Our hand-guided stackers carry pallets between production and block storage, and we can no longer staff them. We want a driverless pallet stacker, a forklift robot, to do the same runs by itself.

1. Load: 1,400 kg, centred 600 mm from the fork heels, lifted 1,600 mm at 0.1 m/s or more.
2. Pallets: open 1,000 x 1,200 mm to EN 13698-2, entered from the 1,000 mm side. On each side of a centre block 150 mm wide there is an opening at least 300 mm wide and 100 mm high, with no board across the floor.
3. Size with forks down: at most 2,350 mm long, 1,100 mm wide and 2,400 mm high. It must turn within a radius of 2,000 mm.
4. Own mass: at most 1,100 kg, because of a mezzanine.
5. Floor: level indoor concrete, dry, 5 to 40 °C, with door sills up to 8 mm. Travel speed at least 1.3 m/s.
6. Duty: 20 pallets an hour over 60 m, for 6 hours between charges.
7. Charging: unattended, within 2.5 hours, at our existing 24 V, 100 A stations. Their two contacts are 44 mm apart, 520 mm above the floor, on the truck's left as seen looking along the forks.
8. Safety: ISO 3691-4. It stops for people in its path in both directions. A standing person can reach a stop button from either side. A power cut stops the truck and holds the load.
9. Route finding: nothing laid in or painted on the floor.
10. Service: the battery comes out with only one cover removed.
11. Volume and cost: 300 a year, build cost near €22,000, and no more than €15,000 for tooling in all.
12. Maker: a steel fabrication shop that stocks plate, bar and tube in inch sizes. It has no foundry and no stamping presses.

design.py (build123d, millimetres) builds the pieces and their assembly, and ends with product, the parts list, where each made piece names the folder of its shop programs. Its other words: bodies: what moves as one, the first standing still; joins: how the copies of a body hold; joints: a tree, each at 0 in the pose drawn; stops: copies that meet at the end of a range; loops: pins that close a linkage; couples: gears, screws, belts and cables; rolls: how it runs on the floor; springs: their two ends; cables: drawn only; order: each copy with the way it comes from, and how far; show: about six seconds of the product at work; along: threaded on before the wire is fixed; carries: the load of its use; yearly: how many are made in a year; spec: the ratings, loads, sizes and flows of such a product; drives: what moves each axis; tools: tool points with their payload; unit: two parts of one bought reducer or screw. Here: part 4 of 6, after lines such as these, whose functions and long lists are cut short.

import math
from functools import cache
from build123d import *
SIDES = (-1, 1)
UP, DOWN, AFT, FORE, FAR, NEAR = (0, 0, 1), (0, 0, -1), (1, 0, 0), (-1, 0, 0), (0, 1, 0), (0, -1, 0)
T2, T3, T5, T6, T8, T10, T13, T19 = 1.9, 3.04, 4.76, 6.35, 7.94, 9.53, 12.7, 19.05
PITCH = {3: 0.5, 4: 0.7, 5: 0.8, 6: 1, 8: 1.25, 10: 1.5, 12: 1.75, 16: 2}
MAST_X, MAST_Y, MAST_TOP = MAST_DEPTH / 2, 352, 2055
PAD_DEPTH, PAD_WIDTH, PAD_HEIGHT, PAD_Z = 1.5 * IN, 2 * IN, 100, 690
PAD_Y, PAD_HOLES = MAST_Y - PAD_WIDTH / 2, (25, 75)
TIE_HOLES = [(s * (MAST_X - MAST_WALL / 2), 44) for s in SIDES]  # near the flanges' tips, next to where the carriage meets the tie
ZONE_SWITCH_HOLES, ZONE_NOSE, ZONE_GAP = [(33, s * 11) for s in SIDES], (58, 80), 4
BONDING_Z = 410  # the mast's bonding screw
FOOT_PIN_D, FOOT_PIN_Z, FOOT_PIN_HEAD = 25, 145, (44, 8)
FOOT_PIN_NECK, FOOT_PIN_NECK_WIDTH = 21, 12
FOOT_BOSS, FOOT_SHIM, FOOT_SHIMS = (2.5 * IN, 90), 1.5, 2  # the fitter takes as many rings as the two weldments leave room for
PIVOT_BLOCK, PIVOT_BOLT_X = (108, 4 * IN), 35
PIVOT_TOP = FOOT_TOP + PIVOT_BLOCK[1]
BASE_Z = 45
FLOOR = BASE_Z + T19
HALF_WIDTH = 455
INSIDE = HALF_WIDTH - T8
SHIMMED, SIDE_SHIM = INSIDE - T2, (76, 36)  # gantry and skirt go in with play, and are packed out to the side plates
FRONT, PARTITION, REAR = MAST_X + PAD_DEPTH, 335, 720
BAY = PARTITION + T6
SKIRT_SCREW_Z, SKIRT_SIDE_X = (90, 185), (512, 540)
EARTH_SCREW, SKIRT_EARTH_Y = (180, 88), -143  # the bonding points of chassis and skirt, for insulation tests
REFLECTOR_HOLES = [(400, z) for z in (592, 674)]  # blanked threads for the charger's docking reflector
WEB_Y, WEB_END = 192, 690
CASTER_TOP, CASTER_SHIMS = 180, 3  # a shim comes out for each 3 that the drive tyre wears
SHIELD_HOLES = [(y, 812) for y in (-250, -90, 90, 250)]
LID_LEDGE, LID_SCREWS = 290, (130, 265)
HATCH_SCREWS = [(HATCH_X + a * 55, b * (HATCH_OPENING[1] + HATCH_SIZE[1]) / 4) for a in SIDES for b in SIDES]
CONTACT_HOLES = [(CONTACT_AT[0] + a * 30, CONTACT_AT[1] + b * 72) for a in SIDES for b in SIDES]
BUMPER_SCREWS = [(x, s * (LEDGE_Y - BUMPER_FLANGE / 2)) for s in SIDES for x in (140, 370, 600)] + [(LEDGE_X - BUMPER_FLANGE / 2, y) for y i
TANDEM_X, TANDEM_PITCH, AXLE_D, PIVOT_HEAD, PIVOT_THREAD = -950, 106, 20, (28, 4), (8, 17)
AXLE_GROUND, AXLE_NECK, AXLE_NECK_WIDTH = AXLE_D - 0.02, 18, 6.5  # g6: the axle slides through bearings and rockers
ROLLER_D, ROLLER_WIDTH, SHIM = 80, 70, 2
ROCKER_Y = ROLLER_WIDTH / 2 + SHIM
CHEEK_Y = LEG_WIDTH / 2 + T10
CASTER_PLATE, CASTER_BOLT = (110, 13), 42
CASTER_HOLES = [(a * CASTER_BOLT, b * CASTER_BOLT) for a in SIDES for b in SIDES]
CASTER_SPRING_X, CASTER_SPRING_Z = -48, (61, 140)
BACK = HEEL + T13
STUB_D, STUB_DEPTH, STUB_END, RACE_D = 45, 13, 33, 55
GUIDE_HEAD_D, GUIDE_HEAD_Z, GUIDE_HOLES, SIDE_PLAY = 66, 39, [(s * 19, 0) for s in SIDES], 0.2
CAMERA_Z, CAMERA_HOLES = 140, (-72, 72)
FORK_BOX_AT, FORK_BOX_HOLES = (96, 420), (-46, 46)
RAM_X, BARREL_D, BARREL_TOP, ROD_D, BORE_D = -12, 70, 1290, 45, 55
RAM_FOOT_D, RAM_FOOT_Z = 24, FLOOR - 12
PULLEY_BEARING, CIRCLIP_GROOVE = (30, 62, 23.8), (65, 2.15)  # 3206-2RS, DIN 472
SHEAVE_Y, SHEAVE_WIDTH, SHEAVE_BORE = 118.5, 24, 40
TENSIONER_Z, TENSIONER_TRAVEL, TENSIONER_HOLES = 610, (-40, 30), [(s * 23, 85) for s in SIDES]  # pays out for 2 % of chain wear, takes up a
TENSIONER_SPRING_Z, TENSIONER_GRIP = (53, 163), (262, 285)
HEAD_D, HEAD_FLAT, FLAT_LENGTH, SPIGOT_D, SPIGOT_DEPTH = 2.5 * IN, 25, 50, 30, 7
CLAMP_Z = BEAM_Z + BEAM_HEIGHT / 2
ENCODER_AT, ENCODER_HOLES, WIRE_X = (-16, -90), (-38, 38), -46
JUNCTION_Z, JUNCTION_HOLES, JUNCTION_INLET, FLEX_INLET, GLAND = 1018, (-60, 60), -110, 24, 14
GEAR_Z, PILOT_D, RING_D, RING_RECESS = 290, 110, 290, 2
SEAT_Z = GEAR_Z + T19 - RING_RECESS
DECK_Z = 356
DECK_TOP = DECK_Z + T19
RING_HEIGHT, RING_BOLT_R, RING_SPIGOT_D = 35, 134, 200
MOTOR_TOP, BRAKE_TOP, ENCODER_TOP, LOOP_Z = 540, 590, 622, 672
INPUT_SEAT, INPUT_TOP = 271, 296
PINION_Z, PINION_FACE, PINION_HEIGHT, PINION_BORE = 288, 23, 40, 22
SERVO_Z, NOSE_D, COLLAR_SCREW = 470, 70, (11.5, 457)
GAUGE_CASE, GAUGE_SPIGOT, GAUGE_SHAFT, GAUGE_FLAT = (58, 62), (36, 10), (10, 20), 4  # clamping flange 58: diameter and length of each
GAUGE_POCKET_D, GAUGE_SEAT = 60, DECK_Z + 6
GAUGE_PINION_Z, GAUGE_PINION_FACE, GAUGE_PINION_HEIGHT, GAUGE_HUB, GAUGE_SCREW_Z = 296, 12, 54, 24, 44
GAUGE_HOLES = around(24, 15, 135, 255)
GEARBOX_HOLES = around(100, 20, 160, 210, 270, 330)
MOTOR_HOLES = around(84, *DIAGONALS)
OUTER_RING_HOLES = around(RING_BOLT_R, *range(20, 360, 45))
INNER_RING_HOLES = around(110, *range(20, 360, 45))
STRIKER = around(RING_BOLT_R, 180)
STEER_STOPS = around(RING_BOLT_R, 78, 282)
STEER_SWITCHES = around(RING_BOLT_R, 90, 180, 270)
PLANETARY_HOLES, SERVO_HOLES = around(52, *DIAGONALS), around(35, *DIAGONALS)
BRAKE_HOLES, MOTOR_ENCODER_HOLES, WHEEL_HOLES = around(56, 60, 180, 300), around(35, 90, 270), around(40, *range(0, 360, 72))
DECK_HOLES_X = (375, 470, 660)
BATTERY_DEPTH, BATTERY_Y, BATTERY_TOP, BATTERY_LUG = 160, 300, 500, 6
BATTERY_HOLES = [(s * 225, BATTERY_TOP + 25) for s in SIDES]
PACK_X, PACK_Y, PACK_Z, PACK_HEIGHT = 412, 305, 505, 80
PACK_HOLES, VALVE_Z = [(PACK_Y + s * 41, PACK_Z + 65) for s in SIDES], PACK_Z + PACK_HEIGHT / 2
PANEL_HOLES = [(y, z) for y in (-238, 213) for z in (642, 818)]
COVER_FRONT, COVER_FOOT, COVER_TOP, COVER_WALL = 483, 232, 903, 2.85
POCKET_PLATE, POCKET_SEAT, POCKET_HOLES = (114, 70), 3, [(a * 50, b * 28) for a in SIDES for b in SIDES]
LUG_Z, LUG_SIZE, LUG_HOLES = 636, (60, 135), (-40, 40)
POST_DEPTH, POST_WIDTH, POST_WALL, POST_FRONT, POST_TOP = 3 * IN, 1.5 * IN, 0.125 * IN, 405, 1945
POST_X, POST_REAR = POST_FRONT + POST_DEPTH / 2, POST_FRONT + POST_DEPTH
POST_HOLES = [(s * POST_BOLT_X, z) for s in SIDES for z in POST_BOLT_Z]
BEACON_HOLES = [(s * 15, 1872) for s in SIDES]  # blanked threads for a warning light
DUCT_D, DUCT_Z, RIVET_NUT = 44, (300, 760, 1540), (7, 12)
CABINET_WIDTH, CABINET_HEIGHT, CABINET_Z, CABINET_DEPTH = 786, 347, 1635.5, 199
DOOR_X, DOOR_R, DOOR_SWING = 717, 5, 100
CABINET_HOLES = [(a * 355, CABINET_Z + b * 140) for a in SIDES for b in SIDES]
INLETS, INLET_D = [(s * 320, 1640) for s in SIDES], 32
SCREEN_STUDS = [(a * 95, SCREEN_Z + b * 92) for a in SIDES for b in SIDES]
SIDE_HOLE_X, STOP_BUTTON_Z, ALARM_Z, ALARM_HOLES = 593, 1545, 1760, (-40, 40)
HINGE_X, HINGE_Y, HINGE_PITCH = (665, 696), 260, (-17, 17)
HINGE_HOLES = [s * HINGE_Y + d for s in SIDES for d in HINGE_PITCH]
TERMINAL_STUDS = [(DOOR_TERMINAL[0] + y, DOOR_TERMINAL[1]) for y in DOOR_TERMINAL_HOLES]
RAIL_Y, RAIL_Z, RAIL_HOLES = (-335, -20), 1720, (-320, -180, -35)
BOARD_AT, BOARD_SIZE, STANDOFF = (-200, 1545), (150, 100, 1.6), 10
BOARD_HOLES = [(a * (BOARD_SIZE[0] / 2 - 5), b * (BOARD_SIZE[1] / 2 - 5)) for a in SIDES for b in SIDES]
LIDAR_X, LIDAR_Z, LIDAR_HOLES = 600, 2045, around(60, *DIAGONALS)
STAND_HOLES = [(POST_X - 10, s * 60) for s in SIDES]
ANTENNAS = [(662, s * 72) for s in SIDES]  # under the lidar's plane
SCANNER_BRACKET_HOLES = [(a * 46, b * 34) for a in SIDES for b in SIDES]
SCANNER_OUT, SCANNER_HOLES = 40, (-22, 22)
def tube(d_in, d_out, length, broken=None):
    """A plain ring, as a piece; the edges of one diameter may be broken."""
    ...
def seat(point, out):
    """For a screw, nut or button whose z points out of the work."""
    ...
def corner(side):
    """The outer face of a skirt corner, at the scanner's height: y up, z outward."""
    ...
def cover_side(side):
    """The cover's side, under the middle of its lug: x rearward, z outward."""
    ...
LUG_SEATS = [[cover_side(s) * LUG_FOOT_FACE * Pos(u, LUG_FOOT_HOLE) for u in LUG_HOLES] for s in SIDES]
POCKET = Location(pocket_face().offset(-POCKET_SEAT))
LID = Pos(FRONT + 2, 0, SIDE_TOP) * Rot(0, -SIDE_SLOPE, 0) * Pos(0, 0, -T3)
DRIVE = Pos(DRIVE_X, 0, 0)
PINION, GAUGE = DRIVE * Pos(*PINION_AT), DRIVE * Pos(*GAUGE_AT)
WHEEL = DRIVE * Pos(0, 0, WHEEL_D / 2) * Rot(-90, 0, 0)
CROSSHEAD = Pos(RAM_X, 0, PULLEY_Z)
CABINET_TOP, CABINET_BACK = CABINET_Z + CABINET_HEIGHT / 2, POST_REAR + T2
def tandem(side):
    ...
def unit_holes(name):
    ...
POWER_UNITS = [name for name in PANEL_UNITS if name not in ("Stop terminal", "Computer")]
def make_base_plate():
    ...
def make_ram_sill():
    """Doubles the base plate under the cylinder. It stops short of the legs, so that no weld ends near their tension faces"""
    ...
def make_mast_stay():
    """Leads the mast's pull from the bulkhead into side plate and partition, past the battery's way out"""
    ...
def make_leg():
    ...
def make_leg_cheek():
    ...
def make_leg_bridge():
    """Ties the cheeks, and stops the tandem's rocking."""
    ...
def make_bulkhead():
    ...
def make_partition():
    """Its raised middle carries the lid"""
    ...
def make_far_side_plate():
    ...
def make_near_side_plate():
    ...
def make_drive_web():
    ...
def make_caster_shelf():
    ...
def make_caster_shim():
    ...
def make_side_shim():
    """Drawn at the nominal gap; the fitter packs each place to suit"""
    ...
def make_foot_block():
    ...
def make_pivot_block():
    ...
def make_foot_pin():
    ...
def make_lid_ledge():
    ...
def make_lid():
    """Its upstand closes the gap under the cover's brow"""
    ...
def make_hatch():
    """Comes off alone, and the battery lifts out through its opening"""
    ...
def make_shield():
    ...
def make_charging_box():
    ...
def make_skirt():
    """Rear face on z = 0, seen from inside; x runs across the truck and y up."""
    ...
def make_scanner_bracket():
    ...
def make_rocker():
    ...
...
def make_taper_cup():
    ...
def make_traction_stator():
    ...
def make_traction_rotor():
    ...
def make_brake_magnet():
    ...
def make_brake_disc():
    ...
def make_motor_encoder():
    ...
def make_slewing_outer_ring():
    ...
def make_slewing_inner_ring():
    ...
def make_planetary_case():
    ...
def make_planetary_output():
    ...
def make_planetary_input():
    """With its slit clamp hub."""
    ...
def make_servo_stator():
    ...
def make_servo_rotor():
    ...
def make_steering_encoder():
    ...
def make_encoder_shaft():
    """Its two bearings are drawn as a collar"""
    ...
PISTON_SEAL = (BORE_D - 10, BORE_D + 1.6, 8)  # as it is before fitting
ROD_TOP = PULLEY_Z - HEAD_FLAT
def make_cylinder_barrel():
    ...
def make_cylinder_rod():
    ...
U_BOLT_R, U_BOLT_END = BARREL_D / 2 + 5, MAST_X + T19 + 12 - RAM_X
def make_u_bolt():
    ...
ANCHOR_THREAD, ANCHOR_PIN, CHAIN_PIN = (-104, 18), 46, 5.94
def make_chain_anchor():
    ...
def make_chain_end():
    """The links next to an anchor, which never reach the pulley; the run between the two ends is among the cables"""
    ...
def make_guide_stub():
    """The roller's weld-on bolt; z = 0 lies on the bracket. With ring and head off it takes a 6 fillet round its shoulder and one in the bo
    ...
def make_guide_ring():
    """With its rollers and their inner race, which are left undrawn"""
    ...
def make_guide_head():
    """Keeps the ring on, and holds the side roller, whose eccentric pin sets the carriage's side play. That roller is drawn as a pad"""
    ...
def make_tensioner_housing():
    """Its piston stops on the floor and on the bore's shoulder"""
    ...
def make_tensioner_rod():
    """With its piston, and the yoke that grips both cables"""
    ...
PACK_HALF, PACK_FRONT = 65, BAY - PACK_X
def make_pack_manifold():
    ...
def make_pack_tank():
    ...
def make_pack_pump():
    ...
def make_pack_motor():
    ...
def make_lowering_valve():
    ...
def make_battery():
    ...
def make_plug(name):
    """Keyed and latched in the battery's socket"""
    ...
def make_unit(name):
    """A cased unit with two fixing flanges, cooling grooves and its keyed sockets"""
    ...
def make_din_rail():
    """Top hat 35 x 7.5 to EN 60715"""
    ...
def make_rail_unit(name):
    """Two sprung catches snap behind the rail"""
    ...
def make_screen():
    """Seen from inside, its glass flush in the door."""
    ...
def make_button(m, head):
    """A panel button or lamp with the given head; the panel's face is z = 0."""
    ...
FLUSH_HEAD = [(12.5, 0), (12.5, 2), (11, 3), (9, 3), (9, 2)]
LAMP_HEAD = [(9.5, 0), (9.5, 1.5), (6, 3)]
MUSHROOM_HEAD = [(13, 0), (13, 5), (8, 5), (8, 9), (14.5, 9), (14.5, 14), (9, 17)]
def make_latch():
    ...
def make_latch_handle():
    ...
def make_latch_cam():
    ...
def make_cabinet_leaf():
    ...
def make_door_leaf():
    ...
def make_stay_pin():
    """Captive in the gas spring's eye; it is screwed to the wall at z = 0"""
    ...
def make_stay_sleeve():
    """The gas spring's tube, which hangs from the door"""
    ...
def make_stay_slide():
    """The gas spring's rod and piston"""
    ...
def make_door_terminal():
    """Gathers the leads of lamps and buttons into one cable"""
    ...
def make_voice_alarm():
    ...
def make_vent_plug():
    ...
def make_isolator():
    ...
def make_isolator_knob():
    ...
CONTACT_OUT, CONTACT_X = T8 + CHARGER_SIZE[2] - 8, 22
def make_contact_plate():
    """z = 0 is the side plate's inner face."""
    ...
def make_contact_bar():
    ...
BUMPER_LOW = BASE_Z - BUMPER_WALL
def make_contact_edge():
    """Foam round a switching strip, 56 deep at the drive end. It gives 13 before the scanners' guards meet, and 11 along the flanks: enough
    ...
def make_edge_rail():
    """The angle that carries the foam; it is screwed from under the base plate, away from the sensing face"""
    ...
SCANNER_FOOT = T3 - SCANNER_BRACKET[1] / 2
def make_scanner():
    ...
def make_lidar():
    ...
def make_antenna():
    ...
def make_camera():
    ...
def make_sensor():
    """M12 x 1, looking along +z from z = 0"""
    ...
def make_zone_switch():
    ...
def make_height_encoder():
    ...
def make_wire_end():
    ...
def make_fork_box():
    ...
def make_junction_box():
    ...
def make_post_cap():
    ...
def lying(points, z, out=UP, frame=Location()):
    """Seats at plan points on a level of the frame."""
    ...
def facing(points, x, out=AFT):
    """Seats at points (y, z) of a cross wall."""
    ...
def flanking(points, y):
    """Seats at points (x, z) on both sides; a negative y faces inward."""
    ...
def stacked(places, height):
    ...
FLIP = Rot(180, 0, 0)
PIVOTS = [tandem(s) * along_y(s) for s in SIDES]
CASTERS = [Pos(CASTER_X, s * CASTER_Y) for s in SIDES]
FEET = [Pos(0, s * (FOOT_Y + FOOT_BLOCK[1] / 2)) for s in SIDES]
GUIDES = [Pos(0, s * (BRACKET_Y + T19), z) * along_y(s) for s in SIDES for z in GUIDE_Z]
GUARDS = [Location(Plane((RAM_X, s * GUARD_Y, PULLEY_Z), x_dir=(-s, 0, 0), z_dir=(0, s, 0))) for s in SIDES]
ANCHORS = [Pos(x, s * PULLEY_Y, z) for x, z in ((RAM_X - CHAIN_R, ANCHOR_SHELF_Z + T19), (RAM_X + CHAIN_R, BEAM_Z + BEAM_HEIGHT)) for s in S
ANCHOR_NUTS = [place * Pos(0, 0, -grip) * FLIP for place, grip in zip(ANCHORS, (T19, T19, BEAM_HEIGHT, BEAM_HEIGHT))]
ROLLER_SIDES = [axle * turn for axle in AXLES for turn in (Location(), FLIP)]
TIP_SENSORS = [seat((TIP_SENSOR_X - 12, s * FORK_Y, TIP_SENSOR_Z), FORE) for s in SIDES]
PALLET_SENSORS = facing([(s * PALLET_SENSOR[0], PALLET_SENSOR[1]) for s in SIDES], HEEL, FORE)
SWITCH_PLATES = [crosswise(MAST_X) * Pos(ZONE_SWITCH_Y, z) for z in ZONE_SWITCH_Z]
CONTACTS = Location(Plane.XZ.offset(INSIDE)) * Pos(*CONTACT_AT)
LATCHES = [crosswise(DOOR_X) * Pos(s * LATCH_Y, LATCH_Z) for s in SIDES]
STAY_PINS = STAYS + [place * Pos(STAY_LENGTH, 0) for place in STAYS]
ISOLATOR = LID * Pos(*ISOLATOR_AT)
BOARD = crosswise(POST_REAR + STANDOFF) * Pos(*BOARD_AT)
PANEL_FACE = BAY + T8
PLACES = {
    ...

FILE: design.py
    "Antenna": lying(ANTENNAS, POST_TOP + T5),
}


def behind(places, thickness):
    """The nut's seat on the other face of a panel."""
    return [place * Pos(0, 0, -thickness) * FLIP for place in places]


POST_BOLTS = flanking([(POST_X + x, z) for x, z in POST_HOLES], HALF_WIDTH)
STAND_BOLTS = lying(STAND_HOLES, POST_TOP + T5)
HINGE_SEATS = lying([(x, y) for x in HINGE_X for y in HINGE_HOLES], CABINET_TOP)
PIVOT_ENDS = behind(PIVOTS, CHEEK_Y)
PINION_END = lying([(0, 0)], PINION_Z, DOWN, PINION)
SKIRT_SIDE_SEATS = flanking([(x, SKIRT_SCREW_Z[0]) for x in SKIRT_SIDE_X], HALF_WIDTH)
CORNER_SEATS = [p for s in SIDES for p in lying(SCANNER_BRACKET_HOLES, T3, UP, corner(s))]
CAM_BACKS = behind(PLACES["Latch cam"], 0)
BONDING_SEATS = flanking([(0, BONDING_Z)], MAST_Y)
INPUT_END = lying([(0, 0)], INPUT_SEAT, DOWN, DRIVE)
HATCH_SEATS = lying(HATCH_SCREWS, T3 + T2, UP, LID)
POCKET_SEATS = lying(POCKET_HOLES, T2, UP, POCKET)
POCKET_BACKS = behind(POCKET_SEATS, T2 + COVER_WALL)

# Screws are of class 8.8 or better. Every thread without a lock nut is set with medium threadlocker
FASTENERS = {
    "Roller shim": ("support ring DIN 988 20x28x2", stacked(ROLLER_SIDES, ROLLER_WIDTH / 2)),
    "Axle set screw": ("ISO4026 M6x12", [tandem(s) * seat((a * ((TANDEM_PITCH + AXLE_NECK) / 2 + 12), k * (ROCKER_Y + T13 / 2), 0), (a, 0, 0)) for s in SIDES for k in SIDES for a in SIDES]),
    "Pivot washer": ("washer DIN 440 M8", PIVOT_ENDS),
    "Pivot screw": ("ISO7380 M8x16", stacked(PIVOT_ENDS, 3)),
    "Caster screw": ("ISO4762 M10x35", [p for place in CASTERS for p in lying(CASTER_HOLES, CASTER_TOP - CASTER_PLATE[1], DOWN, place)]),
    "Pivot block bolt": ("ISO4762 M12x120", [p for place in FEET for p in lying([(s * PIVOT_BOLT_X, 0) for s in SIDES], PIVOT_TOP, UP, place)]),
    "Pin lock bolt": ("ISO4026 M10x20", stacked(FEET, FOOT_PIN_Z + FOOT_PIN_NECK / 2 + 20)),
    "Foot shim": ("shim ring DIN 988 25x35x1.5", [p for k in range(FOOT_SHIMS) for p in flanking([(0, FOOT_PIN_Z)], MAST_Y + T19 + k * FOOT_SHIM)]),
    "Bonding washer": ("washer DIN 440 M6", BONDING_SEATS),
    "Bonding screw": ("ISO4762 M6x8", stacked(BONDING_SEATS, 2)),
    "Tensioner screw": ("ISO4762 M6x10", facing([(SHEAVE_Y + y, TENSIONER_Z + z) for y, z in TENSIONER_HOLES], FRONT - 4, FORE)),
    "Mast screw": ("ISO4762 M12x25", facing([(s * PAD_Y, PAD_Z + z) for s in SIDES for z in PAD_HOLES], FRONT + T6)),
    "Zone switch screw": ("ISO7380 M5x16", [p for place in SWITCH_PLATES for p in lying(ZONE_SWITCH_HOLES, 0, DOWN, place)]),
    "Top tie screw": ("ISO4762 M8x35", lying([(x, s * (MAST_Y - y)) for s in SIDES for x, y in TIE_HOLES], MAST_TOP + T19)),
    "Ram foot washer": ("washer DIN 440 M10", lying([(RAM_X, 0)], BASE_Z, DOWN)),
    "Ram foot screw": ("ISO7380 M10x25", lying([(RAM_X, 0)], BASE_Z - 3, DOWN)),
    "U bolt nut": ("ISO4032 M10", facing([(s * U_BOLT_R, CLAMP_Z) for s in SIDES], MAST_X + T19)),
    "Crosshead screw": ("ISO4762 M12x70", lying([(0, 0)], HEAD_FLAT, UP, CROSSHEAD)),
    "Guard washer": ("ISO7089 M10", stacked(GUARDS, T5)),
    "Guard screw": ("ISO4762 M10x20", stacked(GUARDS, T5 + 2)),
    "Anchor top nut": ("ISO4035 M16", ANCHORS),
    "Anchor nut": ("ISO4032 M16", ANCHOR_NUTS),
    "Anchor lock nut": ("ISO4035 M16", stacked(ANCHOR_NUTS, NUTS["ISO4032 M16"][2])),
    "Height encoder screw": ("ISO4762 M5x16", lying([(ENCODER_AT[0], ENCODER_AT[1] + y) for y in ENCODER_HOLES], FLOOR + 4)),
    "Guide screw": ("ISO4762 M5x16", [p for place in GUIDES for p in lying(GUIDE_HOLES, GUIDE_HEAD_Z, UP, place)]),
    "Fork sensor nut": ("ISO4035 M12x1", stacked(TIP_SENSORS, -12) + behind(PALLET_SENSORS, T13)),
    "Carriage unit screw": ("ISO4762 M5x12", facing([(y, CAMERA_Z) for y in CAMERA_HOLES] + [(FORK_BOX_AT[0] + y, FORK_BOX_AT[1]) for y in FORK_BOX_HOLES], BACK + 4)),
    "Gearbox screw": ("ISO4762 M10x25", lying(GEARBOX_HOLES, GEAR_Z - 12, DOWN, DRIVE)),
    "Wheel screw": ("ISO4762 M12x25", lying(WHEEL_HOLES, -10, DOWN, WHEEL)),
    "Outer ring screw": ("ISO4762 M8x40", lying(OUTER_RING_HOLES, SEAT_Z + RING_HEIGHT - 9, UP, DRIVE)),
    "Striker screw": ("ISO4762 M10x16", lying(STRIKER, SEAT_Z + RING_HEIGHT, UP, DRIVE)),
    "Input washer": ("washer DIN 440 M6", INPUT_END),
    "Input screw": ("ISO4762 M6x16", stacked(INPUT_END, 2)),
    "Motor screw": ("ISO4762 M8x25", lying(MOTOR_HOLES, SEAT_Z + 12, UP, DRIVE)),
    "Brake screw": ("ISO4762 M6x60", lying(BRAKE_HOLES[::2], BRAKE_TOP + T3, UP, DRIVE) + lying(BRAKE_HOLES[1:2], BRAKE_TOP, UP, DRIVE)),
    "Motor encoder screw": ("ISO4762 M4x10", lying(MOTOR_ENCODER_HOLES, BRAKE_TOP + 3, UP, DRIVE)),
    "Inner ring screw": ("ISO4762 M8x40", lying(INNER_RING_HOLES, DECK_TOP, UP, DRIVE)),
    "Steering stop screw": ("ISO4762 M10x16", lying(STEER_STOPS, DECK_Z, DOWN, DRIVE)),
    "Steering switch nut": ("ISO4035 M12x1", lying(STEER_SWITCHES, DECK_TOP, UP, DRIVE)),
    "Steering encoder screw": ("ISO4762 M4x12", lying(GAUGE_HOLES, DECK_Z, DOWN, GAUGE)),
    "Encoder set screw": ("ISO4026 M5x8", [PLACES["Encoder pinion"][0] * seat((-GAUGE_FLAT - 8, 0, GAUGE_SCREW_Z), FORE)]),
    "Planetary screw": ("ISO4762 M6x25", lying(PLANETARY_HOLES, DECK_TOP + 10, UP, PINION)),
    "Servo screw": ("ISO4762 M5x16", lying(SERVO_HOLES, SERVO_Z + 8, UP, PINION)),
    "Collar screw": ("ISO4762 M4x16", [PINION * seat((COLLAR_SCREW[0], 7, COLLAR_SCREW[1]), FAR)]),
    "Pinion washer": ("washer DIN 440 M8", PINION_END),
    "Pinion screw": ("ISO4762 M8x16", stacked(PINION_END, 3)),
    "Deck screw": ("ISO4762 M10x35", lying([(x, s * WEB_Y) for x in DECK_HOLES_X for s in SIDES], DECK_TOP)),
    "Battery screw": ("ISO4762 M8x16", facing(BATTERY_HOLES, PARTITION - BATTERY_LUG, FORE)),

    "Pack screw": ("ISO4762 M10x20", facing(PACK_HOLES, PARTITION, FORE)),
    "Contact screw": ("ISO4762 M6x12", [seat((x, 6 - INSIDE, z), FAR) for x, z in CONTACT_HOLES]),
    "Contact nut": ("ISO4032 M10", lying([(s * CONTACT_X, 38) for s in SIDES], -6, DOWN, CONTACTS)),
    "Power unit screw": ("ISO4762 M5x10", facing([p for name in POWER_UNITS for p in unit_holes(name)], PANEL_FACE + 4)),
    "Stop terminal screw": ("ISO4762 M5x10", facing(unit_holes("Stop terminal"), BAY + 4)),
    "Panel screw": ("ISO4762 M6x16", facing(PANEL_HOLES, PANEL_FACE)),
    "Skirt screw": ("ISO7380 M8x16", facing([(s * WEB_Y, z) for s in SIDES for z in SKIRT_SCREW_Z], REAR)),
    "Skirt side screw": ("ISO7380 M6x20", SKIRT_SIDE_SEATS),
    "Skirt clinch nut": ("CLINCH M6", behind(SKIRT_SIDE_SEATS, T8 + T2 + T5) + behind(CORNER_SEATS, T3 + T5)),
    "Earth screw": ("ISO7380 M6x8", flanking([EARTH_SCREW], HALF_WIDTH) + facing([(SKIRT_EARTH_Y, EARTH_SCREW[1])], REAR)),
    "Reflector screw": ("ISO7380 M6x8", [seat((x, -HALF_WIDTH, z), NEAR) for x, z in REFLECTOR_HOLES]),
    "Scanner screw": ("ISO7380 M5x10", [corner(s) * seat((x, SCANNER_FOOT - T3, SCANNER_OUT), NEAR) for s in SIDES for x in SCANNER_HOLES]),
    "Scanner bracket screw": ("ISO7380 M6x12", CORNER_SEATS),
    "Contact edge screw": ("ISO7380 M5x12", lying(BUMPER_SCREWS, BUMPER_LOW, DOWN)),
    "Lid screw": ("ISO7380 M6x12", lying([(x, s * (INSIDE - T19 / 2)) for x in LID_SCREWS for s in SIDES], T3, UP, LID)),
    "Hatch screw": ("ISO7380 M5x8", HATCH_SEATS),
    "Lid clinch nut": ("CLINCH M5", behind(HATCH_SEATS, T2 + T3)),
    "Isolator nut": ("panel nut M22x1.5", stacked([ISOLATOR], T3)),
    "Key switch nut": ("panel nut M22x1.5", behind(PLACES["Key switch"], T3)),
    "Shield screw": ("ISO7380 M6x10", facing(SHIELD_HOLES, FRONT - T3, FORE)),
    "Junction screw": ("ISO7380 M5x10", facing([(y, JUNCTION_Z) for y in JUNCTION_HOLES], FRONT - T3, FORE)),
    "Post bolt": ("ISO7380 M8x60", POST_BOLTS),
    "Post nut": ("ISO7040 M8", behind(POST_BOLTS, T8 + T2 + POST_WIDTH)),
    "Blanking screw": ("ISO7380 M6x8", flanking([(POST_X + x, z) for x, z in BEACON_HOLES], SHIMMED)),
    "Lug screw": ("ISO7380 M5x16", sum(LUG_SEATS, [])),
    "Cover screw": ("ISO7380 M6x12", [p for s in SIDES for p in lying([(0, z) for z in LUG_HOLES], T3, UP, cover_side(s))]),
    "Pocket screw": ("ISO7380 M4x12", POCKET_SEATS),
    "Pocket washer": ("ISO7089 M4", POCKET_BACKS),
    "Pocket nut": ("ISO4032 M4", stacked(POCKET_BACKS, RINGS["ISO7089 M4"][2])),
    "Cabinet screw": ("ISO7380 M6x8", facing(CABINET_HOLES, CABINET_BACK)),
    "Rail screw": ("ISO7380 M5x8", facing([(y, RAIL_Z) for y in RAIL_HOLES], CABINET_BACK + 1)),
    "Computer screw": ("ISO4762 M5x12", facing(unit_holes("Computer"), CABINET_BACK + 4)),
    "Standoff": ("STANDOFF M3x10", lying(BOARD_HOLES, -STANDOFF, UP, BOARD)),
    "Board screw": ("ISO4762 M3x6", lying(BOARD_HOLES, BOARD_SIZE[2], UP, BOARD)),
    "Alarm screw": ("ISO7380 M4x8", flanking([(SIDE_HOLE_X + x, ALARM_Z) for x in ALARM_HOLES], CABINET_WIDTH / 2)),
    "Stop button nut": ("panel nut M22x1.5", behind(PLACES["Stop button"], T2)),
    "Vent nut": ("panel nut M16x1", behind(PLACES["Vent plug"], T2)),
    "Door nut": ("panel nut M22x1.5", behind(PLACES["Button"] + LATCHES, T2)),
    "Lamp nut": ("panel nut M16x1", behind(PLACES["Lamp"], T2)),
    "Cam washer": ("washer DIN 440 M5", CAM_BACKS),
    "Cam screw": ("ISO7380 M5x10", stacked(CAM_BACKS, 2)),
    "Stay screw": ("ISO7380 M5x10", behind(STAY_PINS[:2], T2)),
    "Stay stud": ("STUD M5x10", stacked(STAY_PINS[2:], -T2)),
    "Terminal stud": ("STUD M4x12", facing(TERMINAL_STUDS, DOOR_X, FORE)),
    "Terminal nut": ("ISO4032 M4", facing(TERMINAL_STUDS, DOOR_X - T2 - 3, FORE)),
    "Screen stud": ("STUD M4x12", facing(SCREEN_STUDS, DOOR_X, FORE)),
    "Screen nut": ("ISO4032 M4", facing(SCREEN_STUDS, DOOR_X - T2 - 3, FORE)),
    "Cabinet clinch nut": ("CLINCH M5", behind(HINGE_SEATS[:4], T2)),
    "Door clinch nut": ("CLINCH M5", behind(HINGE_SEATS[4:], T2)),
    "Hinge screw": ("ISO7380 M5x8", stacked(HINGE_SEATS, 3)),
    "Stand bolt": ("ISO7380 M8x55", STAND_BOLTS),
    "Stand nut": ("ISO7040 M8", behind(STAND_BOLTS, T5 + POST_WIDTH)),
    "Lidar screw": ("ISO4762 M5x12", lying(LIDAR_HOLES, 5, UP, PLACES["Lidar"][0])),
    "Antenna nut": ("panel nut M16x1", behind(PLACES["Antenna"], T5)),
}
PLACES.update({name: places for name, (_, places) in FASTENERS.items()})


def placed(name, piece=None):
    piece = make_standard(FASTENERS[name][0]) if piece is None else piece
    return [place * piece for place in PLACES[name]]


if __name__ == "__main__":
    assembly = Compound(children=[
        *placed("Base plate", make_base_plate()),  # Base plate
        *placed("Ram sill", make_ram_sill()),  # Ram sill
        *placed("Mast stay", make_mast_stay()),  # Mast stay
        *placed("Floor grommet", make_grommet(26, T19)),  # Floor grommet
        *placed("Window grommet", make_window_grommet()),  # Window grommet
        *placed("Duct grommet", make_grommet(INLET_D, T6)),  # Duct grommet
        *placed("Cable clip", make_cable_clip()),  # Cable clip
        *placed("Leg", make_leg()),  # Leg
        *placed("Leg cheek", make_leg_cheek()),  # Leg cheek
        *placed("Leg bridge", make_leg_bridge()),  # Leg bridge
        *placed("Bulkhead", make_bulkhead()),  # Bulkhead
        *placed("Partition", make_partition()),  # Partition
        *placed("Near side plate", make_near_side_plate()),  # Near side plate
        *placed("Far side plate", make_far_side_plate()),  # Far side plate
        *placed("Drive web", make_drive_web()),  # Drive web
        *placed("Caster shelf", make_caster_shelf()),  # Caster shelf
        *placed("Foot block", make_foot_block()),  # Foot block
        *placed("Pivot block", make_pivot_block()),  # Pivot block
        *placed("Foot pin", make_foot_pin()),  # Foot pin
        *placed("Lid ledge", make_lid_ledge()),  # Lid ledge
        *placed("Lid", make_lid()),  # Lid
        *placed("Hatch", make_hatch()),  # Hatch
        *placed("Shield", make_shield()),  # Shield
        *placed("Charging box", make_charging_box()),  # Charging box
        *placed("Skirt", make_skirt()),  # Skirt
        *placed("Scanner bracket", make_scanner_bracket()),  # Scanner bracket
        *placed("Scanner", make_scanner()),  # Scanner
        *placed("Contact edge", make_contact_edge()),  # Contact edge
        *placed("Edge rail", make_edge_rail()),  # Edge rail
        *placed("Side shim", make_side_shim()),  # Side shim
        *placed("Rocker", make_rocker()),  # Rocker
        *placed("Roller axle", make_roller_axle()),  # Roller axle
        *placed("Load roller", make_load_roller()),  # Load roller
        *placed("Roller spacer", make_roller_spacer()),  # Roller spacer
        *placed("Roller bearing inner", make_bearing_inner(*BEARING_6204)),  # Roller bearing inner
        *placed("Roller bearing outer", make_bearing_outer(*BEARING_6204)),  # Roller bearing outer
        *placed("Pivot pin", make_pivot_pin()),  # Pivot pin
        *placed("Caster plate", make_caster_plate()),  # Caster plate
        *placed("Caster fork", make_caster_fork()),  # Caster fork
        *placed("Caster arm", make_caster_arm()),  # Caster arm
        *placed("Caster spring", tube(20, 40, CASTER_SPRING_Z[1] - CASTER_SPRING_Z[0])),  # Caster spring
        *placed("Caster shim", make_caster_shim()),  # Caster shim
        *placed("Caster wheel", make_caster_wheel()),  # Caster wheel
        *placed("Upright", make_upright()),  # Upright
        *placed("Foot boss", make_foot_boss()),  # Foot boss
        *placed("Cross beam", make_cross_beam()),  # Cross beam
        *placed("Lower tie", make_lower_tie()),  # Lower tie
        *placed("Mast pad", make_mast_pad()),  # Mast pad
        *placed("Anchor lug", make_anchor_lug()),  # Anchor lug
        *placed("Saddle", make_saddle()),  # Saddle
        *placed("Switch plate", make_switch_plate()),  # Switch plate
        *placed("Zone switch", make_zone_switch()),  # Zone switch
        *placed("Top tie", make_top_tie()),  # Top tie
        *placed("Cylinder barrel", make_cylinder_barrel()),  # Cylinder barrel
        *placed("Cylinder rod", make_cylinder_rod()),  # Cylinder rod
        *placed("Piston seal", tube(*PISTON_SEAL)),  # Piston seal
        *placed("Rod seal", tube(ROD_D - 1.2, ROD_D + 8.1, 8)),  # Rod seal
        *placed("Rod wiper", tube(ROD_D - 1.2, ROD_D + 8.1, 5)),  # Rod wiper
        *placed("U bolt", make_u_bolt()),  # U bolt
        *placed("Crosshead", make_crosshead()),  # Crosshead
        *placed("Chain pulley", make_chain_pulley()),  # Chain pulley
        *placed("Pulley bearing inner", make_bearing_inner(*PULLEY_BEARING)),  # Pulley bearing inner
        *placed("Pulley bearing outer", make_bearing_outer(*PULLEY_BEARING)),  # Pulley bearing outer
        *placed("Circlip", make_circlip()),  # Circlip
        *placed("Pulley spacer", make_pulley_spacer()),  # Pulley spacer
        *placed("Cable sheave", make_cable_sheave()),  # Cable sheave
        *placed("Pulley guard", make_pulley_guard()),  # Pulley guard
        *placed("Pulley hood", make_pulley_hood()),  # Pulley hood
        *placed("Sheave hood", make_sheave_hood()),  # Sheave hood
        *placed("Tensioner housing", make_tensioner_housing()),  # Tensioner housing
        *placed("Tensioner rod", make_tensioner_rod()),  # Tensioner rod
        *placed("Tensioner spring", tube(16.4, 20, TENSIONER_SPRING_Z[1] - TENSIONER_SPRING_Z[0])),  # Tensioner spring
        *placed("Chain anchor", make_chain_anchor()),  # Chain anchor
        *placed("Chain end", make_chain_end()),  # Chain end
        *placed("Height encoder", make_height_encoder()),  # Height encoder
        *placed("Wire end", make_wire_end()),  # Wire end
        *placed("Junction box", make_junction_box()),  # Junction box
        *placed("Carriage plate", make_carriage_plate()),  # Carriage plate
        *placed("Carriage rim", make_carriage_rim()),  # Carriage rim
        *placed("Anchor shelf", make_anchor_shelf()),  # Anchor shelf
        *placed("Roller bracket", make_roller_bracket()),  # Roller bracket
        *placed("Switch flag", make_switch_flag()),  # Switch flag
        *placed("Guide stub", make_guide_stub()),  # Guide stub
        *placed("Guide ring", make_guide_ring()),  # Guide ring
        *placed("Guide head", make_guide_head()),  # Guide head
        *placed("Fork", make_fork()),  # Fork
        *placed("Fork stiffener", make_fork_stiffener()),  # Fork stiffener
        *placed("Lead tube", make_lead_tube()),  # Lead tube
        *placed("Sensor lug", make_sensor_lug()),  # Sensor lug
        *placed("Fork sensor", make_sensor()),  # Fork sensor
        *placed("Camera", make_camera()),  # Camera
        *placed("Fork box", make_fork_box()),  # Fork box
        *placed("Drive deck", make_drive_deck()),  # Drive deck
        *placed("Steering gear", make_steering_gear()),  # Steering gear
        *placed("Steering pinion", make_steering_pinion()),  # Steering pinion
        *placed("Steering encoder", make_steering_encoder()),  # Steering encoder
        *placed("Encoder shaft", make_encoder_shaft()),  # Encoder shaft
        *placed("Encoder pinion", make_encoder_pinion()),  # Encoder pinion
        *placed("Loop bracket", make_loop_bracket()),  # Loop bracket
        *placed("Steering switch", make_sensor()),  # Steering switch
        *placed("Slewing outer ring", make_slewing_outer_ring()),  # Slewing outer ring
        *placed("Slewing inner ring", make_slewing_inner_ring()),  # Slewing inner ring
        *placed("Gearbox housing", make_gearbox_housing()),  # Gearbox housing
        *placed("Input pinion", make_input_pinion()),  # Input pinion
        *placed("Traction stator", make_traction_stator()),  # Traction stator
        *placed("Traction rotor", make_traction_rotor()),  # Traction rotor
        *placed("Brake magnet", make_brake_magnet()),  # Brake magnet
        *placed("Brake disc", make_brake_disc()),  # Brake disc
        *placed("Motor encoder", make_motor_encoder()),  # Motor encoder
        *placed("Wheel shaft", make_wheel_shaft()),  # Wheel shaft
        *placed("Drive rim", make_drive_rim()),  # Drive rim
        *placed("Drive tyre", make_drive_tyre()),  # Drive tyre
        *placed("Planetary case", make_planetary_case()),  # Planetary case
        *placed("Planetary input", make_planetary_input()),  # Planetary input
        *placed("Servo stator", make_servo_stator()),  # Servo stator
        *placed("Servo rotor", make_servo_rotor()),  # Servo rotor
        *placed("Planetary output", make_planetary_output()),  # Planetary output
        *placed("Layshaft", make_layshaft()),  # Layshaft
        *placed("Layshaft bearing inner", make_bearing_inner(*BEARING_6205)),  # Layshaft bearing inner
        *placed("Layshaft bearing outer", make_bearing_outer(*BEARING_6205)),  # Layshaft bearing outer
        *placed("Motor bearing inner", make_bearing_inner(*BEARING_6205)),  # Motor bearing inner
        *placed("Motor bearing outer", make_bearing_outer(*BEARING_6205)),  # Motor bearing outer
        *placed("Taper cone", make_taper_cone()),  # Taper cone
        *placed("Taper cup", make_taper_cup()),  # Taper cup
        *placed("Wheel seal", make_wheel_seal()),  # Wheel seal
        *placed("Battery", make_battery()),  # Battery
        *placed("Battery plug", make_plug("Battery plug")),  # Battery plug
        *placed("Charge plug", make_plug("Charge plug")),  # Charge plug
        *placed("Pack manifold", make_pack_manifold()),  # Pack manifold
        *placed("Pack tank", make_pack_tank()),  # Pack tank
        *placed("Pack pump", make_pack_pump()),  # Pack pump
        *placed("Pack motor", make_pack_motor()),  # Pack motor
        *placed("Lowering valve", make_lowering_valve()),  # Lowering valve
        *placed("Contact plate", make_contact_plate()),  # Contact plate
        *placed("Contact bar", make_contact_bar()),  # Contact bar
        *placed("Power panel", make_power_panel()),  # Power panel
        *placed("Traction controller", make_unit("Traction controller")),  # Traction controller
        *placed("Steering drive", make_unit("Steering drive")),  # Steering drive
        *placed("Converter", make_unit("Converter")),  # Converter
        *placed("Distribution block", make_unit("Distribution block")),  # Distribution block
        *placed("Main fuse", make_unit("Main fuse")),  # Main fuse
        *placed("Main contactor", make_unit("Main contactor")),  # Main contactor
        *placed("Second contactor", make_unit("Second contactor")),  # Second contactor
        *placed("Pump contactor", make_unit("Pump contactor")),  # Pump contactor
        *placed("Stop terminal", make_unit("Stop terminal")),  # Stop terminal
        *placed("Computer", make_unit("Computer")),  # Computer
        *placed("Isolator", make_isolator()),  # Isolator
        *placed("Isolator knob", make_isolator_knob()),  # Isolator knob
        *placed("Key switch", make_button(22, FLUSH_HEAD)),  # Key switch
        *placed("Lid grommet", make_grommet(26, T3)),  # Lid grommet
        *placed("Post", make_post()),  # Post
        *placed("Post grommet", make_grommet(DUCT_D, POST_WALL)),  # Post grommet
        *placed("Rivet nut", make_rivet_nut()),  # Rivet nut
        *placed("Post cap", make_post_cap()),  # Post cap
        *placed("Lower cross tube", make_lower_cross_tube()),  # Lower cross tube
        *placed("Upper cross tube", make_upper_cross_tube()),  # Upper cross tube
        *placed("Sleeve", make_sleeve()),  # Sleeve
        *placed("Back plate", make_back_plate()),  # Back plate
        *placed("Cover lug", make_cover_lug()),  # Cover lug
        *placed("Cover", make_cover()),  # Cover
        *placed("Pocket plate", make_pocket_plate()),  # Pocket plate
        *placed("Nut strip", make_nut_strip()),  # Nut strip
        *placed("Cabinet", make_cabinet()),  # Cabinet
        *placed("Cabinet side", make_cabinet_side()),  # Cabinet side
        *placed("Inlet grommet", make_grommet(INLET_D, T2)),  # Inlet grommet
        *placed("Top grommet", make_grommet(25, T2)),  # Top grommet
        *placed("Vent plug", make_vent_plug()),  # Vent plug
        *placed("Cabinet door", make_cabinet_door()),  # Cabinet door
        *placed("Cabinet leaf", make_cabinet_leaf()),  # Cabinet leaf
        *placed("Door leaf", make_door_leaf()),  # Door leaf
        *placed("Stay pin", make_stay_pin()),  # Stay pin
        *placed("Stay sleeve", make_stay_sleeve()),  # Stay sleeve
        *placed("Stay slide", make_stay_slide()),  # Stay slide
        *placed("Door terminal", make_door_terminal()),  # Door terminal
        *placed("Screen", make_screen()),  # Screen
        *placed("Lamp", make_button(16, LAMP_HEAD)),  # Lamp
        *placed("Button", make_button(22, FLUSH_HEAD)),  # Button
        *placed("Stop button", make_button(22, MUSHROOM_HEAD)),  # Stop button
        *placed("Latch", make_latch()),  # Latch
        *placed("Latch handle", make_latch_handle()),  # Latch handle
        *placed("Latch cam", make_latch_cam()),  # Latch cam
        *placed("Voice alarm", make_voice_alarm()),  # Voice alarm
        *placed("DIN rail", make_din_rail()),  # DIN rail
        *placed("Terminal strip", make_rail_unit("Terminal strip")),  # Terminal strip
        *placed("Safety controller", make_rail_unit("Safety controller")),  # Safety controller
        *placed("IO module", make_rail_unit("IO module")),  # IO module
        *placed("Ethernet switch", make_rail_unit("Ethernet switch")),  # Ethernet switch
        *placed("Wireless client", make_rail_unit("Wireless client")),  # Wireless client
        *placed("Relay board", make_relay_board()),  # Relay board
        *placed("Lidar bracket", make_lidar_bracket()),  # Lidar bracket
        *placed("Stand grommet", make_grommet(25, T5)),  # Stand grommet
        *placed("Lidar tube", make_lidar_tube()),  # Lidar tube
        *placed("Lidar plate", make_lidar_plate()),  # Lidar plate
        *placed("Lidar", make_lidar()),  # Lidar
        *placed("Antenna", make_antenna()),  # Antenna
        *placed("Roller shim"),  # Roller shim
        *placed("Axle set screw"),  # Axle set screw
        *placed("Pivot washer"),  # Pivot washer
        *placed("Pivot screw"),  # Pivot screw
        *placed("Caster screw"),  # Caster screw
        *placed("Pivot block bolt"),  # Pivot block bolt
        *placed("Pin lock bolt"),  # Pin lock bolt
        *placed("Foot shim"),  # Foot shim
        *placed("Bonding washer"),  # Bonding washer
        *placed("Bonding screw"),  # Bonding screw
        *placed("Tensioner screw"),  # Tensioner screw
        *placed("Mast screw"),  # Mast screw
        *placed("Zone switch screw"),  # Zone switch screw
        *placed("Top tie screw"),  # Top tie screw
        *placed("Ram foot washer"),  # Ram foot washer
        *placed("Ram foot screw"),  # Ram foot screw
        *placed("U bolt nut"),  # U bolt nut
        *placed("Crosshead screw"),  # Crosshead screw
        *placed("Guard washer"),  # Guard washer
        *placed("Guard screw"),  # Guard screw
        *placed("Anchor top nut"),  # Anchor top nut
        *placed("Anchor nut"),  # Anchor nut
        *placed("Anchor lock nut"),  # Anchor lock nut
        *placed("Height encoder screw"),  # Height encoder screw
        *placed("Guide screw"),  # Guide screw
        *placed("Fork sensor nut"),  # Fork sensor nut
        *placed("Carriage unit screw"),  # Carriage unit screw
        *placed("Gearbox screw"),  # Gearbox screw
        *placed("Wheel screw"),  # Wheel screw
        *placed("Outer ring screw"),  # Outer ring screw
        *placed("Striker screw"),  # Striker screw
        *placed("Input washer"),  # Input washer
        *placed("Input screw"),  # Input screw
        *placed("Motor screw"),  # Motor screw
        *placed("Brake screw"),  # Brake screw
        *placed("Motor encoder screw"),  # Motor encoder screw
        *placed("Inner ring screw"),  # Inner ring screw
        *placed("Steering stop screw"),  # Steering stop screw
        *placed("Steering switch nut"),  # Steering switch nut
        *placed("Steering encoder screw"),  # Steering encoder screw
        *placed("Encoder set screw"),  # Encoder set screw
        *placed("Planetary screw"),  # Planetary screw
        *placed("Servo screw"),  # Servo screw
        *placed("Collar screw"),  # Collar screw
        *placed("Pinion washer"),  # Pinion washer
        *placed("Pinion screw"),  # Pinion screw
        *placed("Deck screw"),  # Deck screw
        *placed("Battery screw"),  # Battery screw
        *placed("Pack screw"),  # Pack screw
        *placed("Contact screw"),  # Contact screw
        *placed("Contact nut"),  # Contact nut
        *placed("Power unit screw"),  # Power unit screw
        *placed("Stop terminal screw"),  # Stop terminal screw
        *placed("Panel screw"),  # Panel screw
        *placed("Skirt screw"),  # Skirt screw
        *placed("Skirt side screw"),  # Skirt side screw
        *placed("Skirt clinch nut"),  # Skirt clinch nut
        *placed("Earth screw"),  # Earth screw
        *placed("Reflector screw"),  # Reflector screw
        *placed("Scanner screw"),  # Scanner screw
        *placed("Scanner bracket screw"),  # Scanner bracket screw
        *placed("Contact edge screw"),  # Contact edge screw
        *placed("Lid screw"),  # Lid screw
        *placed("Hatch screw"),  # Hatch screw
        *placed("Lid clinch nut"),  # Lid clinch nut
        *placed("Isolator nut"),  # Isolator nut
        *placed("Key switch nut"),  # Key switch nut
        *placed("Shield screw"),  # Shield screw
        *placed("Junction screw"),  # Junction screw
        *placed("Post bolt"),  # Post bolt
        *placed("Post nut"),  # Post nut
        *placed("Blanking screw"),  # Blanking screw
        *placed("Lug screw"),  # Lug screw
        *placed("Cover screw"),  # Cover screw
        *placed("Pocket screw"),  # Pocket screw
        *placed("Pocket washer"),  # Pocket washer
        *placed("Pocket nut"),  # Pocket nut
        *placed("Cabinet screw"),  # Cabinet screw
        *placed("Rail screw"),  # Rail screw
        *placed("Computer screw"),  # Computer screw
        *placed("Standoff"),  # Standoff
        *placed("Board screw"),  # Board screw
        *placed("Alarm screw"),  # Alarm screw
        *placed("Stop button nut"),  # Stop button nut
        *placed("Vent nut"),  # Vent nut
        *placed("Door nut"),  # Door nut
        *placed("Lamp nut"),  # Lamp nut
        *placed("Cam washer"),  # Cam washer
        *placed("Cam screw"),  # Cam screw
        *placed("Stay screw"),  # Stay screw
        *placed("Stay stud"),  # Stay stud
        *placed("Terminal stud"),  # Terminal stud
        *placed("Terminal nut"),  # Terminal nut
        *placed("Screen stud"),  # Screen stud
        *placed("Screen nut"),  # Screen nut
        *placed("Cabinet clinch nut"),  # Cabinet clinch nut
        *placed("Door clinch nut"),  # Door clinch nut
        *placed("Hinge screw"),  # Hinge screw
        *placed("Stand bolt"),  # Stand bolt
        *placed("Stand nut"),  # Stand nut
        *placed("Lidar screw"),  # Lidar screw
        *placed("Antenna nut"),  # Antenna nut
    ])


# ---------------------------------------------------------------- the product


def each(*names):
    """The copies of these pieces; (name, 1, 2) picks by number."""
    picked = [name if isinstance(name, tuple) else (name, *range(1, len(PLACES[name]) + 1)) for name in names]
    return [f"{name}-{k}" for name, *numbers in picked for k in numbers]


def point(place, local=(0, 0, 0)):
    return [round(v, 3) for v in (place * Pos(*local)).position]


def pointing(place):
    return [round(v, 5) for v in Plane(place).z_dir]


def place_of(copy):
    name, _, number = copy.rpartition("-")
    return PLACES[name][int(number) - 1]


GREY, CABINET_GREY, FORK_GREY = "#363a41 paint", "#45484e paint", "#dcdad6 paint"
MILD, STRONG = "mild steel S235", "structural steel S355"
MADE = [
    (MILD, GREY, ("Bulkhead", "Partition", "Near side plate", "Far side plate", "Drive web", "Caster shelf", "Foot block", "Pivot block", "Lid ledge", "Lid", "Hatch", "Shield", "Charging box", "Skirt", "Mast stay",
                  "Leg bridge", "Lower tie", "Mast pad", "Saddle", "Switch plate", "Switch flag", "Top tie", "Pulley guard", "Pulley hood", "Sheave hood", "Carriage rim", "Drive deck", "Post", "Lower cross tube", "Upper cross tube",
                  "Sleeve", "Back plate", "Cover lug", "Lidar bracket", "Lidar tube", "Lidar plate", "Loop bracket")),
    (STRONG, GREY, ("Base plate", "Ram sill", "Scanner bracket", "Leg", "Leg cheek", "Upright", "Foot boss", "Cross beam", "Anchor lug", "Carriage plate", "Fork stiffener", "Anchor shelf", "Roller bracket")),
    (MILD, FORK_GREY, ("Sensor lug", "Lead tube")),
    (STRONG, FORK_GREY, ("Fork",)),
    (STRONG, "zinc steel", ("Rocker",)),
    (MILD, "zinc steel", ("Nut strip", "Side shim", "Caster shim")),
    ("free-cutting steel 11SMnPb30", "zinc steel", ("Pulley spacer", "Roller spacer")),
    ("steel C45", "#b89455 zinc steel", ("Foot pin",)),
    ("steel C45", "blackened steel", ("Roller axle", "Pivot pin", "Steering gear", "Encoder pinion")),
    ("alloy steel 42CrMo4", "blackened steel", ("Crosshead",)),
    ("case-hardening steel 16MnCr5", "blackened steel", ("Chain pulley", "Steering pinion")),
    ("acetal (POM)", "black plastic", ("Cable sheave",)),
    ("aluminium 5052-H32", "aluminium", ("Power panel",)),
    ("steel DC01", "#9a958e paint", ("Pocket plate",)),
    ("steel DC01", CABINET_GREY, ("Cabinet", "Cabinet side", "Cabinet door")),
    ("ABS", "#e4dfd6 plastic", ("Cover",)),
    ("FR4", "green plastic", ("Relay board",)),
]


def thread(m, start, way, length, male=False, pitch=None):
    return {"male": male, "d": m, "pitch": pitch or PITCH[m], "from": list(start), "to": list(Vector(start) + Vector(way) * length)}


def tapped(m, points, z, way, depth):
    return [thread(m, (x, y, z), way, depth) for x, y in points]


def bought(what, finish, material, grams, threads=(), **more):
    return {"bought": what, "finish": finish, "material": material, "grams": grams, **({"threads": list(threads)} if threads else {}), **more}


STEEL, IRON, ALLOY, PLASTIC = "steel C45", "cast iron", "aluminium 6061-T6", "ABS"
BLACK, BRIGHT = "black plastic", "steel"
GEARBOX = "upright helical-bevel wheel gearbox 21:1, 500 Nm peak"
MOTOR = "AC traction motor 24 V 1.5 kW 2400 rpm"
PLANETARY = "planetary gearbox 90, 40:1, 110 Nm"
SERVO = "servo motor 24 V 400 W 3000 rpm with absolute encoder"
STEERING_ENCODER = "absolute multiturn safety encoder 58, 24 V 2 W, PL d, SSI and sin/cos, shaft 10 x 20 with flat"
CYLINDER = "single-acting hydraulic cylinder 55/45 x 800, 20 MPa, with piston seal, breather and burst valve"
PACK = "hydraulic power pack 24 V 2.2 kW, 8.2 l/min, 16 MPa, with check, relief and proportional lowering valve"
CHAIN, CASTER, SLEWING = "leaf chain BL544 with M16 anchors", "sprung swivel caster 125 x 50, polyurethane, 500 kg, preload set to 1.2 kN", "four-point slewing bearing 190 x 290, sealed"
GUIDE, BRAKE, CHARGER = "combined mast roller 88.4, weld-on bolt 45, side roller set by eccentric", "spring-applied brake 24 V 40 W 20 Nm", "charging contact plate, 2 poles, 100 A"
ISOLATOR_NAME, WHEEL_NAME, LATCH_NAME = "emergency battery isolator 350 A", "polyurethane drive wheel 250 x 80", "quarter-turn cam latch with detents"
STAY = "gas spring 15/6, stroke 120, 100 N, with end damping"
BATTERY = "LiFePO4 battery 24 V 200 Ah 300 A with BMS protection, thermistors, charge switch, and its power and charge plugs"
BUMPER = "foam safety bumper 24 V, two channels, on its rail, bent to order"
CABLE_TENSIONER = "spring cable tensioner for two cables 6.5, 35 to 85 N"
SAFE_CONTACTOR = "sealed contactor 350 A with mirror contact, coil 24 V 12 W"
NECK_22, NECK_12 = [thread(22, (0, 0, 0), DOWN, 14, True, 1.5)], [thread(12, (0, 0, 0), DOWN, 45, True, 1)]
BOUGHT = {
    "Scanner": bought("safety laser scanner 24 V 6 W, 270 degrees", BLACK, PLASTIC, 600, [thread(5, (x, SCANNER_FOOT, SCANNER_OUT), FAR, 10) for x in SCANNER_HOLES]),
    "Contact edge": bought(BUMPER, "#3c3f45 plastic", "foam", 700),
    "Edge rail": bought(BUMPER, "#3c3f45 paint", ALLOY, 950),
    "Load roller": bought("polyurethane load roller 80 x 70", "#8a5a22 plastic", STEEL, 900),
    "Roller bearing inner": {"bought": "BEARING 6204"},
    "Roller bearing outer": {"bought": "BEARING 6204"},
    "Caster plate": bought(CASTER, "zinc steel", STEEL, 1800),
    "Caster fork": bought(CASTER, "zinc steel", STEEL, 1100),
    "Caster arm": bought(CASTER, "zinc steel", STEEL, 850),
    "Caster spring": bought(CASTER, "red paint", "spring steel", 400),  # die spring 40 x 102 to ISO 10243, 163 N/mm, fitted at 79
    "Caster wheel": bought(CASTER, "#8a5a22 plastic", IRON, 1500),
    "Zone switch": bought("safety inductive switch 24 V, PL d, block type, flush, range 8", "#55585c plastic", PLASTIC, 110, tapped(5, ZONE_SWITCH_HOLES, 0, UP, 12)),
    "Cylinder barrel": bought(CYLINDER, GREY, STEEL, 16000, tapped(10, [(0, 0)], RAM_FOOT_Z, UP, 20)),
    "Cylinder rod": bought(CYLINDER, "chrome", STEEL, 11900, tapped(12, [(0, 0)], ROD_TOP + 6, DOWN, 32)),
    "Piston seal": bought(CYLINDER, "blue plastic", "TPU", 7),
    "Rod seal": bought(CYLINDER, "blue plastic", "TPU", 6),
    "Rod wiper": bought(CYLINDER, "blue plastic", "TPU", 4),
    "U bolt": bought("U-bolt M10 for 70 tube", "zinc steel", STEEL, 200, [thread(10, (U_BOLT_END, s * U_BOLT_R, 0), FORE, 30, True) for s in SIDES]),
    "Pulley bearing inner": bought("double-row ball bearing 3206-2RS", BRIGHT, "bearing steel 100Cr6", 100),
    "Pulley bearing outer": bought("double-row ball bearing 3206-2RS", BRIGHT, "bearing steel 100Cr6", 190),
    "Circlip": bought("circlip DIN 472 62x2", "blackened steel", "spring steel", 11, flexible=True),
    "Chain anchor": bought(CHAIN, "#b89455 zinc steel", STEEL, 330, [thread(16, (0, 0, ANCHOR_THREAD[0]), UP, ANCHOR_THREAD[1] - ANCHOR_THREAD[0], True)]),
    "Chain end": bought(CHAIN, "blackened steel", STEEL, 210),
    "Tensioner housing": bought(CABLE_TENSIONER, "aluminium", ALLOY, 330),
    "Tensioner rod": bought(CABLE_TENSIONER, "zinc steel", STEEL, 220),
    "Tensioner spring": bought(CABLE_TENSIONER, "zinc steel", "spring steel", 30),  # wire 1.8, 0.7 N/mm, free length 200, fitted at 110
    "Height encoder": bought("draw-wire encoder 2 m, CAN, 24 V", "aluminium", ALLOY, 600),
    "Wire end": bought("draw-wire end fitting M6", "zinc steel", STEEL, 7, [thread(6, (0, 0, 0), UP, 12, True)]),
    "Junction box": bought("junction box 24 V with terminals, CAN node and a screened M12 X-coded Ethernet coupler", "#3f434a plastic", PLASTIC, 650, tapped(5, [(y, 0) for y in JUNCTION_HOLES], 0, UP, 10)),
    "Guide stub": bought(GUIDE, BRIGHT, STRONG, 800, tapped(5, GUIDE_HOLES, STUB_END, DOWN, 14)),
    "Guide ring": bought(GUIDE, BRIGHT, "bearing steel 100Cr6", 950),
    "Guide head": bought(GUIDE, BRIGHT, STEEL, 260),

    "Fork sensor": bought("photoelectric sensor M12, 24 V", "nickel", "brass C360", 30, NECK_12),
    "Camera": bought("3D pallet camera 8 W, Ethernet with PoE", BLACK, ALLOY, 350),
    "Fork box": bought("sensor distribution box 24 V, 4 ports, with a screened M12 X-coded Ethernet coupler and strain relief", BLACK, PLASTIC, 250),
    "Steering switch": bought("safety inductive switch M12, 24 V, range 4", "nickel", "brass C360", 30, NECK_12),
    "Steering encoder": bought(STEERING_ENCODER, "aluminium", ALLOY, 380, tapped(4, GAUGE_HOLES, GAUGE_SEAT, UP, 8)),
    "Encoder shaft": bought(STEERING_ENCODER, BRIGHT, STEEL, 70),
    "Slewing outer ring": bought(SLEWING, BRIGHT, "alloy steel 42CrMo4", 4900, tapped(10, STRIKER, SEAT_Z + RING_HEIGHT, DOWN, 20)),
    "Slewing inner ring": bought(SLEWING, BRIGHT, "alloy steel 42CrMo4", 5400, tapped(8, INNER_RING_HOLES, DECK_Z, DOWN, 26)),
    "Gearbox housing": bought(GEARBOX, "#55606b paint", IRON, 11500),
    "Input pinion": bought(GEARBOX, BRIGHT, STEEL, 200),
    "Layshaft": bought(GEARBOX, BRIGHT, STEEL, 2600),
    "Wheel shaft": bought(GEARBOX, BRIGHT, STEEL, 4900, tapped(12, WHEEL_HOLES, 2, UP, 14)),
    "Layshaft bearing inner": bought(GEARBOX, BRIGHT, STEEL, 45),
    "Layshaft bearing outer": bought(GEARBOX, BRIGHT, STEEL, 85),
    "Taper cone": bought(GEARBOX, BRIGHT, STEEL, 190),
    "Taper cup": bought(GEARBOX, BRIGHT, STEEL, 90),
    "Wheel seal": bought(GEARBOX, "black rubber", "rubber NBR", 30),
    "Drive rim": bought(WHEEL_NAME, "#55606b paint", IRON, 5200),
    "Drive tyre": bought(WHEEL_NAME, "#8a5a22 plastic", "TPU", 1350),
    "Traction stator": bought(MOTOR, "aluminium", ALLOY, 12500, tapped(6, BRAKE_HOLES, MOTOR_TOP, DOWN, 14)),
    "Traction rotor": bought(MOTOR, BRIGHT, STEEL, 6500, tapped(6, [(0, 0)], INPUT_SEAT + 1, UP, 16)),
    "Motor bearing inner": bought(MOTOR, BRIGHT, STEEL, 45),
    "Motor bearing outer": bought(MOTOR, BRIGHT, STEEL, 85),
    "Brake magnet": bought(BRAKE, "zinc steel", STEEL, 3000, tapped(4, MOTOR_ENCODER_HOLES, BRAKE_TOP, DOWN, 10)),
    "Brake disc": bought(BRAKE, BLACK, "bakelite", 150),
    "Motor encoder": bought("hollow-shaft safety encoder 5 V, PL d, with a sin/cos and an incremental output", BLACK, ALLOY, 180),
    "Planetary case": bought(PLANETARY, "aluminium", STEEL, 2300, tapped(5, SERVO_HOLES, SERVO_Z, DOWN, 12)),
    "Planetary output": bought(PLANETARY, BRIGHT, STEEL, 800, tapped(8, [(0, 0)], PINION_Z + 0.3, UP, 17.7)),
    "Planetary input": bought(PLANETARY, BRIGHT, STEEL, 600, [thread(4, (COLLAR_SCREW[0], -0.75, COLLAR_SCREW[1]), NEAR, 11)]),
    "Servo stator": bought(SERVO, "black paint", ALLOY, 1000),
    "Servo rotor": bought(SERVO, BRIGHT, STEEL, 500),
    "Battery": bought(BATTERY, "#25507a paint", MILD, 58000),
    "Battery plug": bought(BATTERY, BLACK, "PA6", 600),
    "Charge plug": bought(BATTERY, BLACK, "PA6", 200),
    "Pack manifold": bought(PACK, "aluminium", ALLOY, 3800, [thread(10, (PACK_FRONT, y - PACK_Y, z), AFT, 18) for y, z in PACK_HOLES]),
    "Pack tank": bought(PACK, "white plastic", "HDPE", 4300),
    "Pack pump": bought(PACK, "aluminium", ALLOY, 1200),
    "Pack motor": bought(PACK, "black paint", STEEL, 11000),
    "Lowering valve": bought(PACK, BLACK, STEEL, 550),
    "Contact plate": bought(CHARGER, BLACK, "PA6", 560),
    "Contact bar": bought(CHARGER, "copper", "copper", 125, [thread(10, (0, 38, -20), UP, 20, True)]),
    "Traction controller": bought("AC traction controller 24 V 250 A with two-channel STO, CAN", BLACK, ALLOY, 1800),
    "Steering drive": bought("servo drive 24 V 60 A peak with two-channel STO, CAN", BLACK, ALLOY, 550),
    "Converter": bought("isolated DC converter 24 V to 24 V 240 W", "aluminium", ALLOY, 600),
    "Distribution block": bought("fused distribution block 24 V 80 A", "#777b80 plastic", PLASTIC, 450),
    "Main fuse": bought("fuse 300 A in its holder", BLACK, "bakelite", 160),
    **dict.fromkeys(("Main contactor", "Second contactor"), bought(SAFE_CONTACTOR, BLACK, "bakelite", 480)),
    "Stop terminal": bought("terminal box 24 V 8 A, 12 ways", "yellow plastic", "PA6", 160),
    "Pump contactor": bought("contactor 200 A, coil 24 V 12 W, for the pump", BLACK, "bakelite", 480),
    "Computer": bought("fanless vehicle computer 24 V 35 W with gyro", "aluminium", ALLOY, 1900),
    "Terminal strip": bought("DIN terminal strip 24 V 20 A", "#777b80 plastic", "PA6", 180),
    "Safety controller": bought("safety controller 24 V 8 W, PL d, two channels, with a two-axis monitor for speed and steering angle", "yellow plastic", PLASTIC, 420),
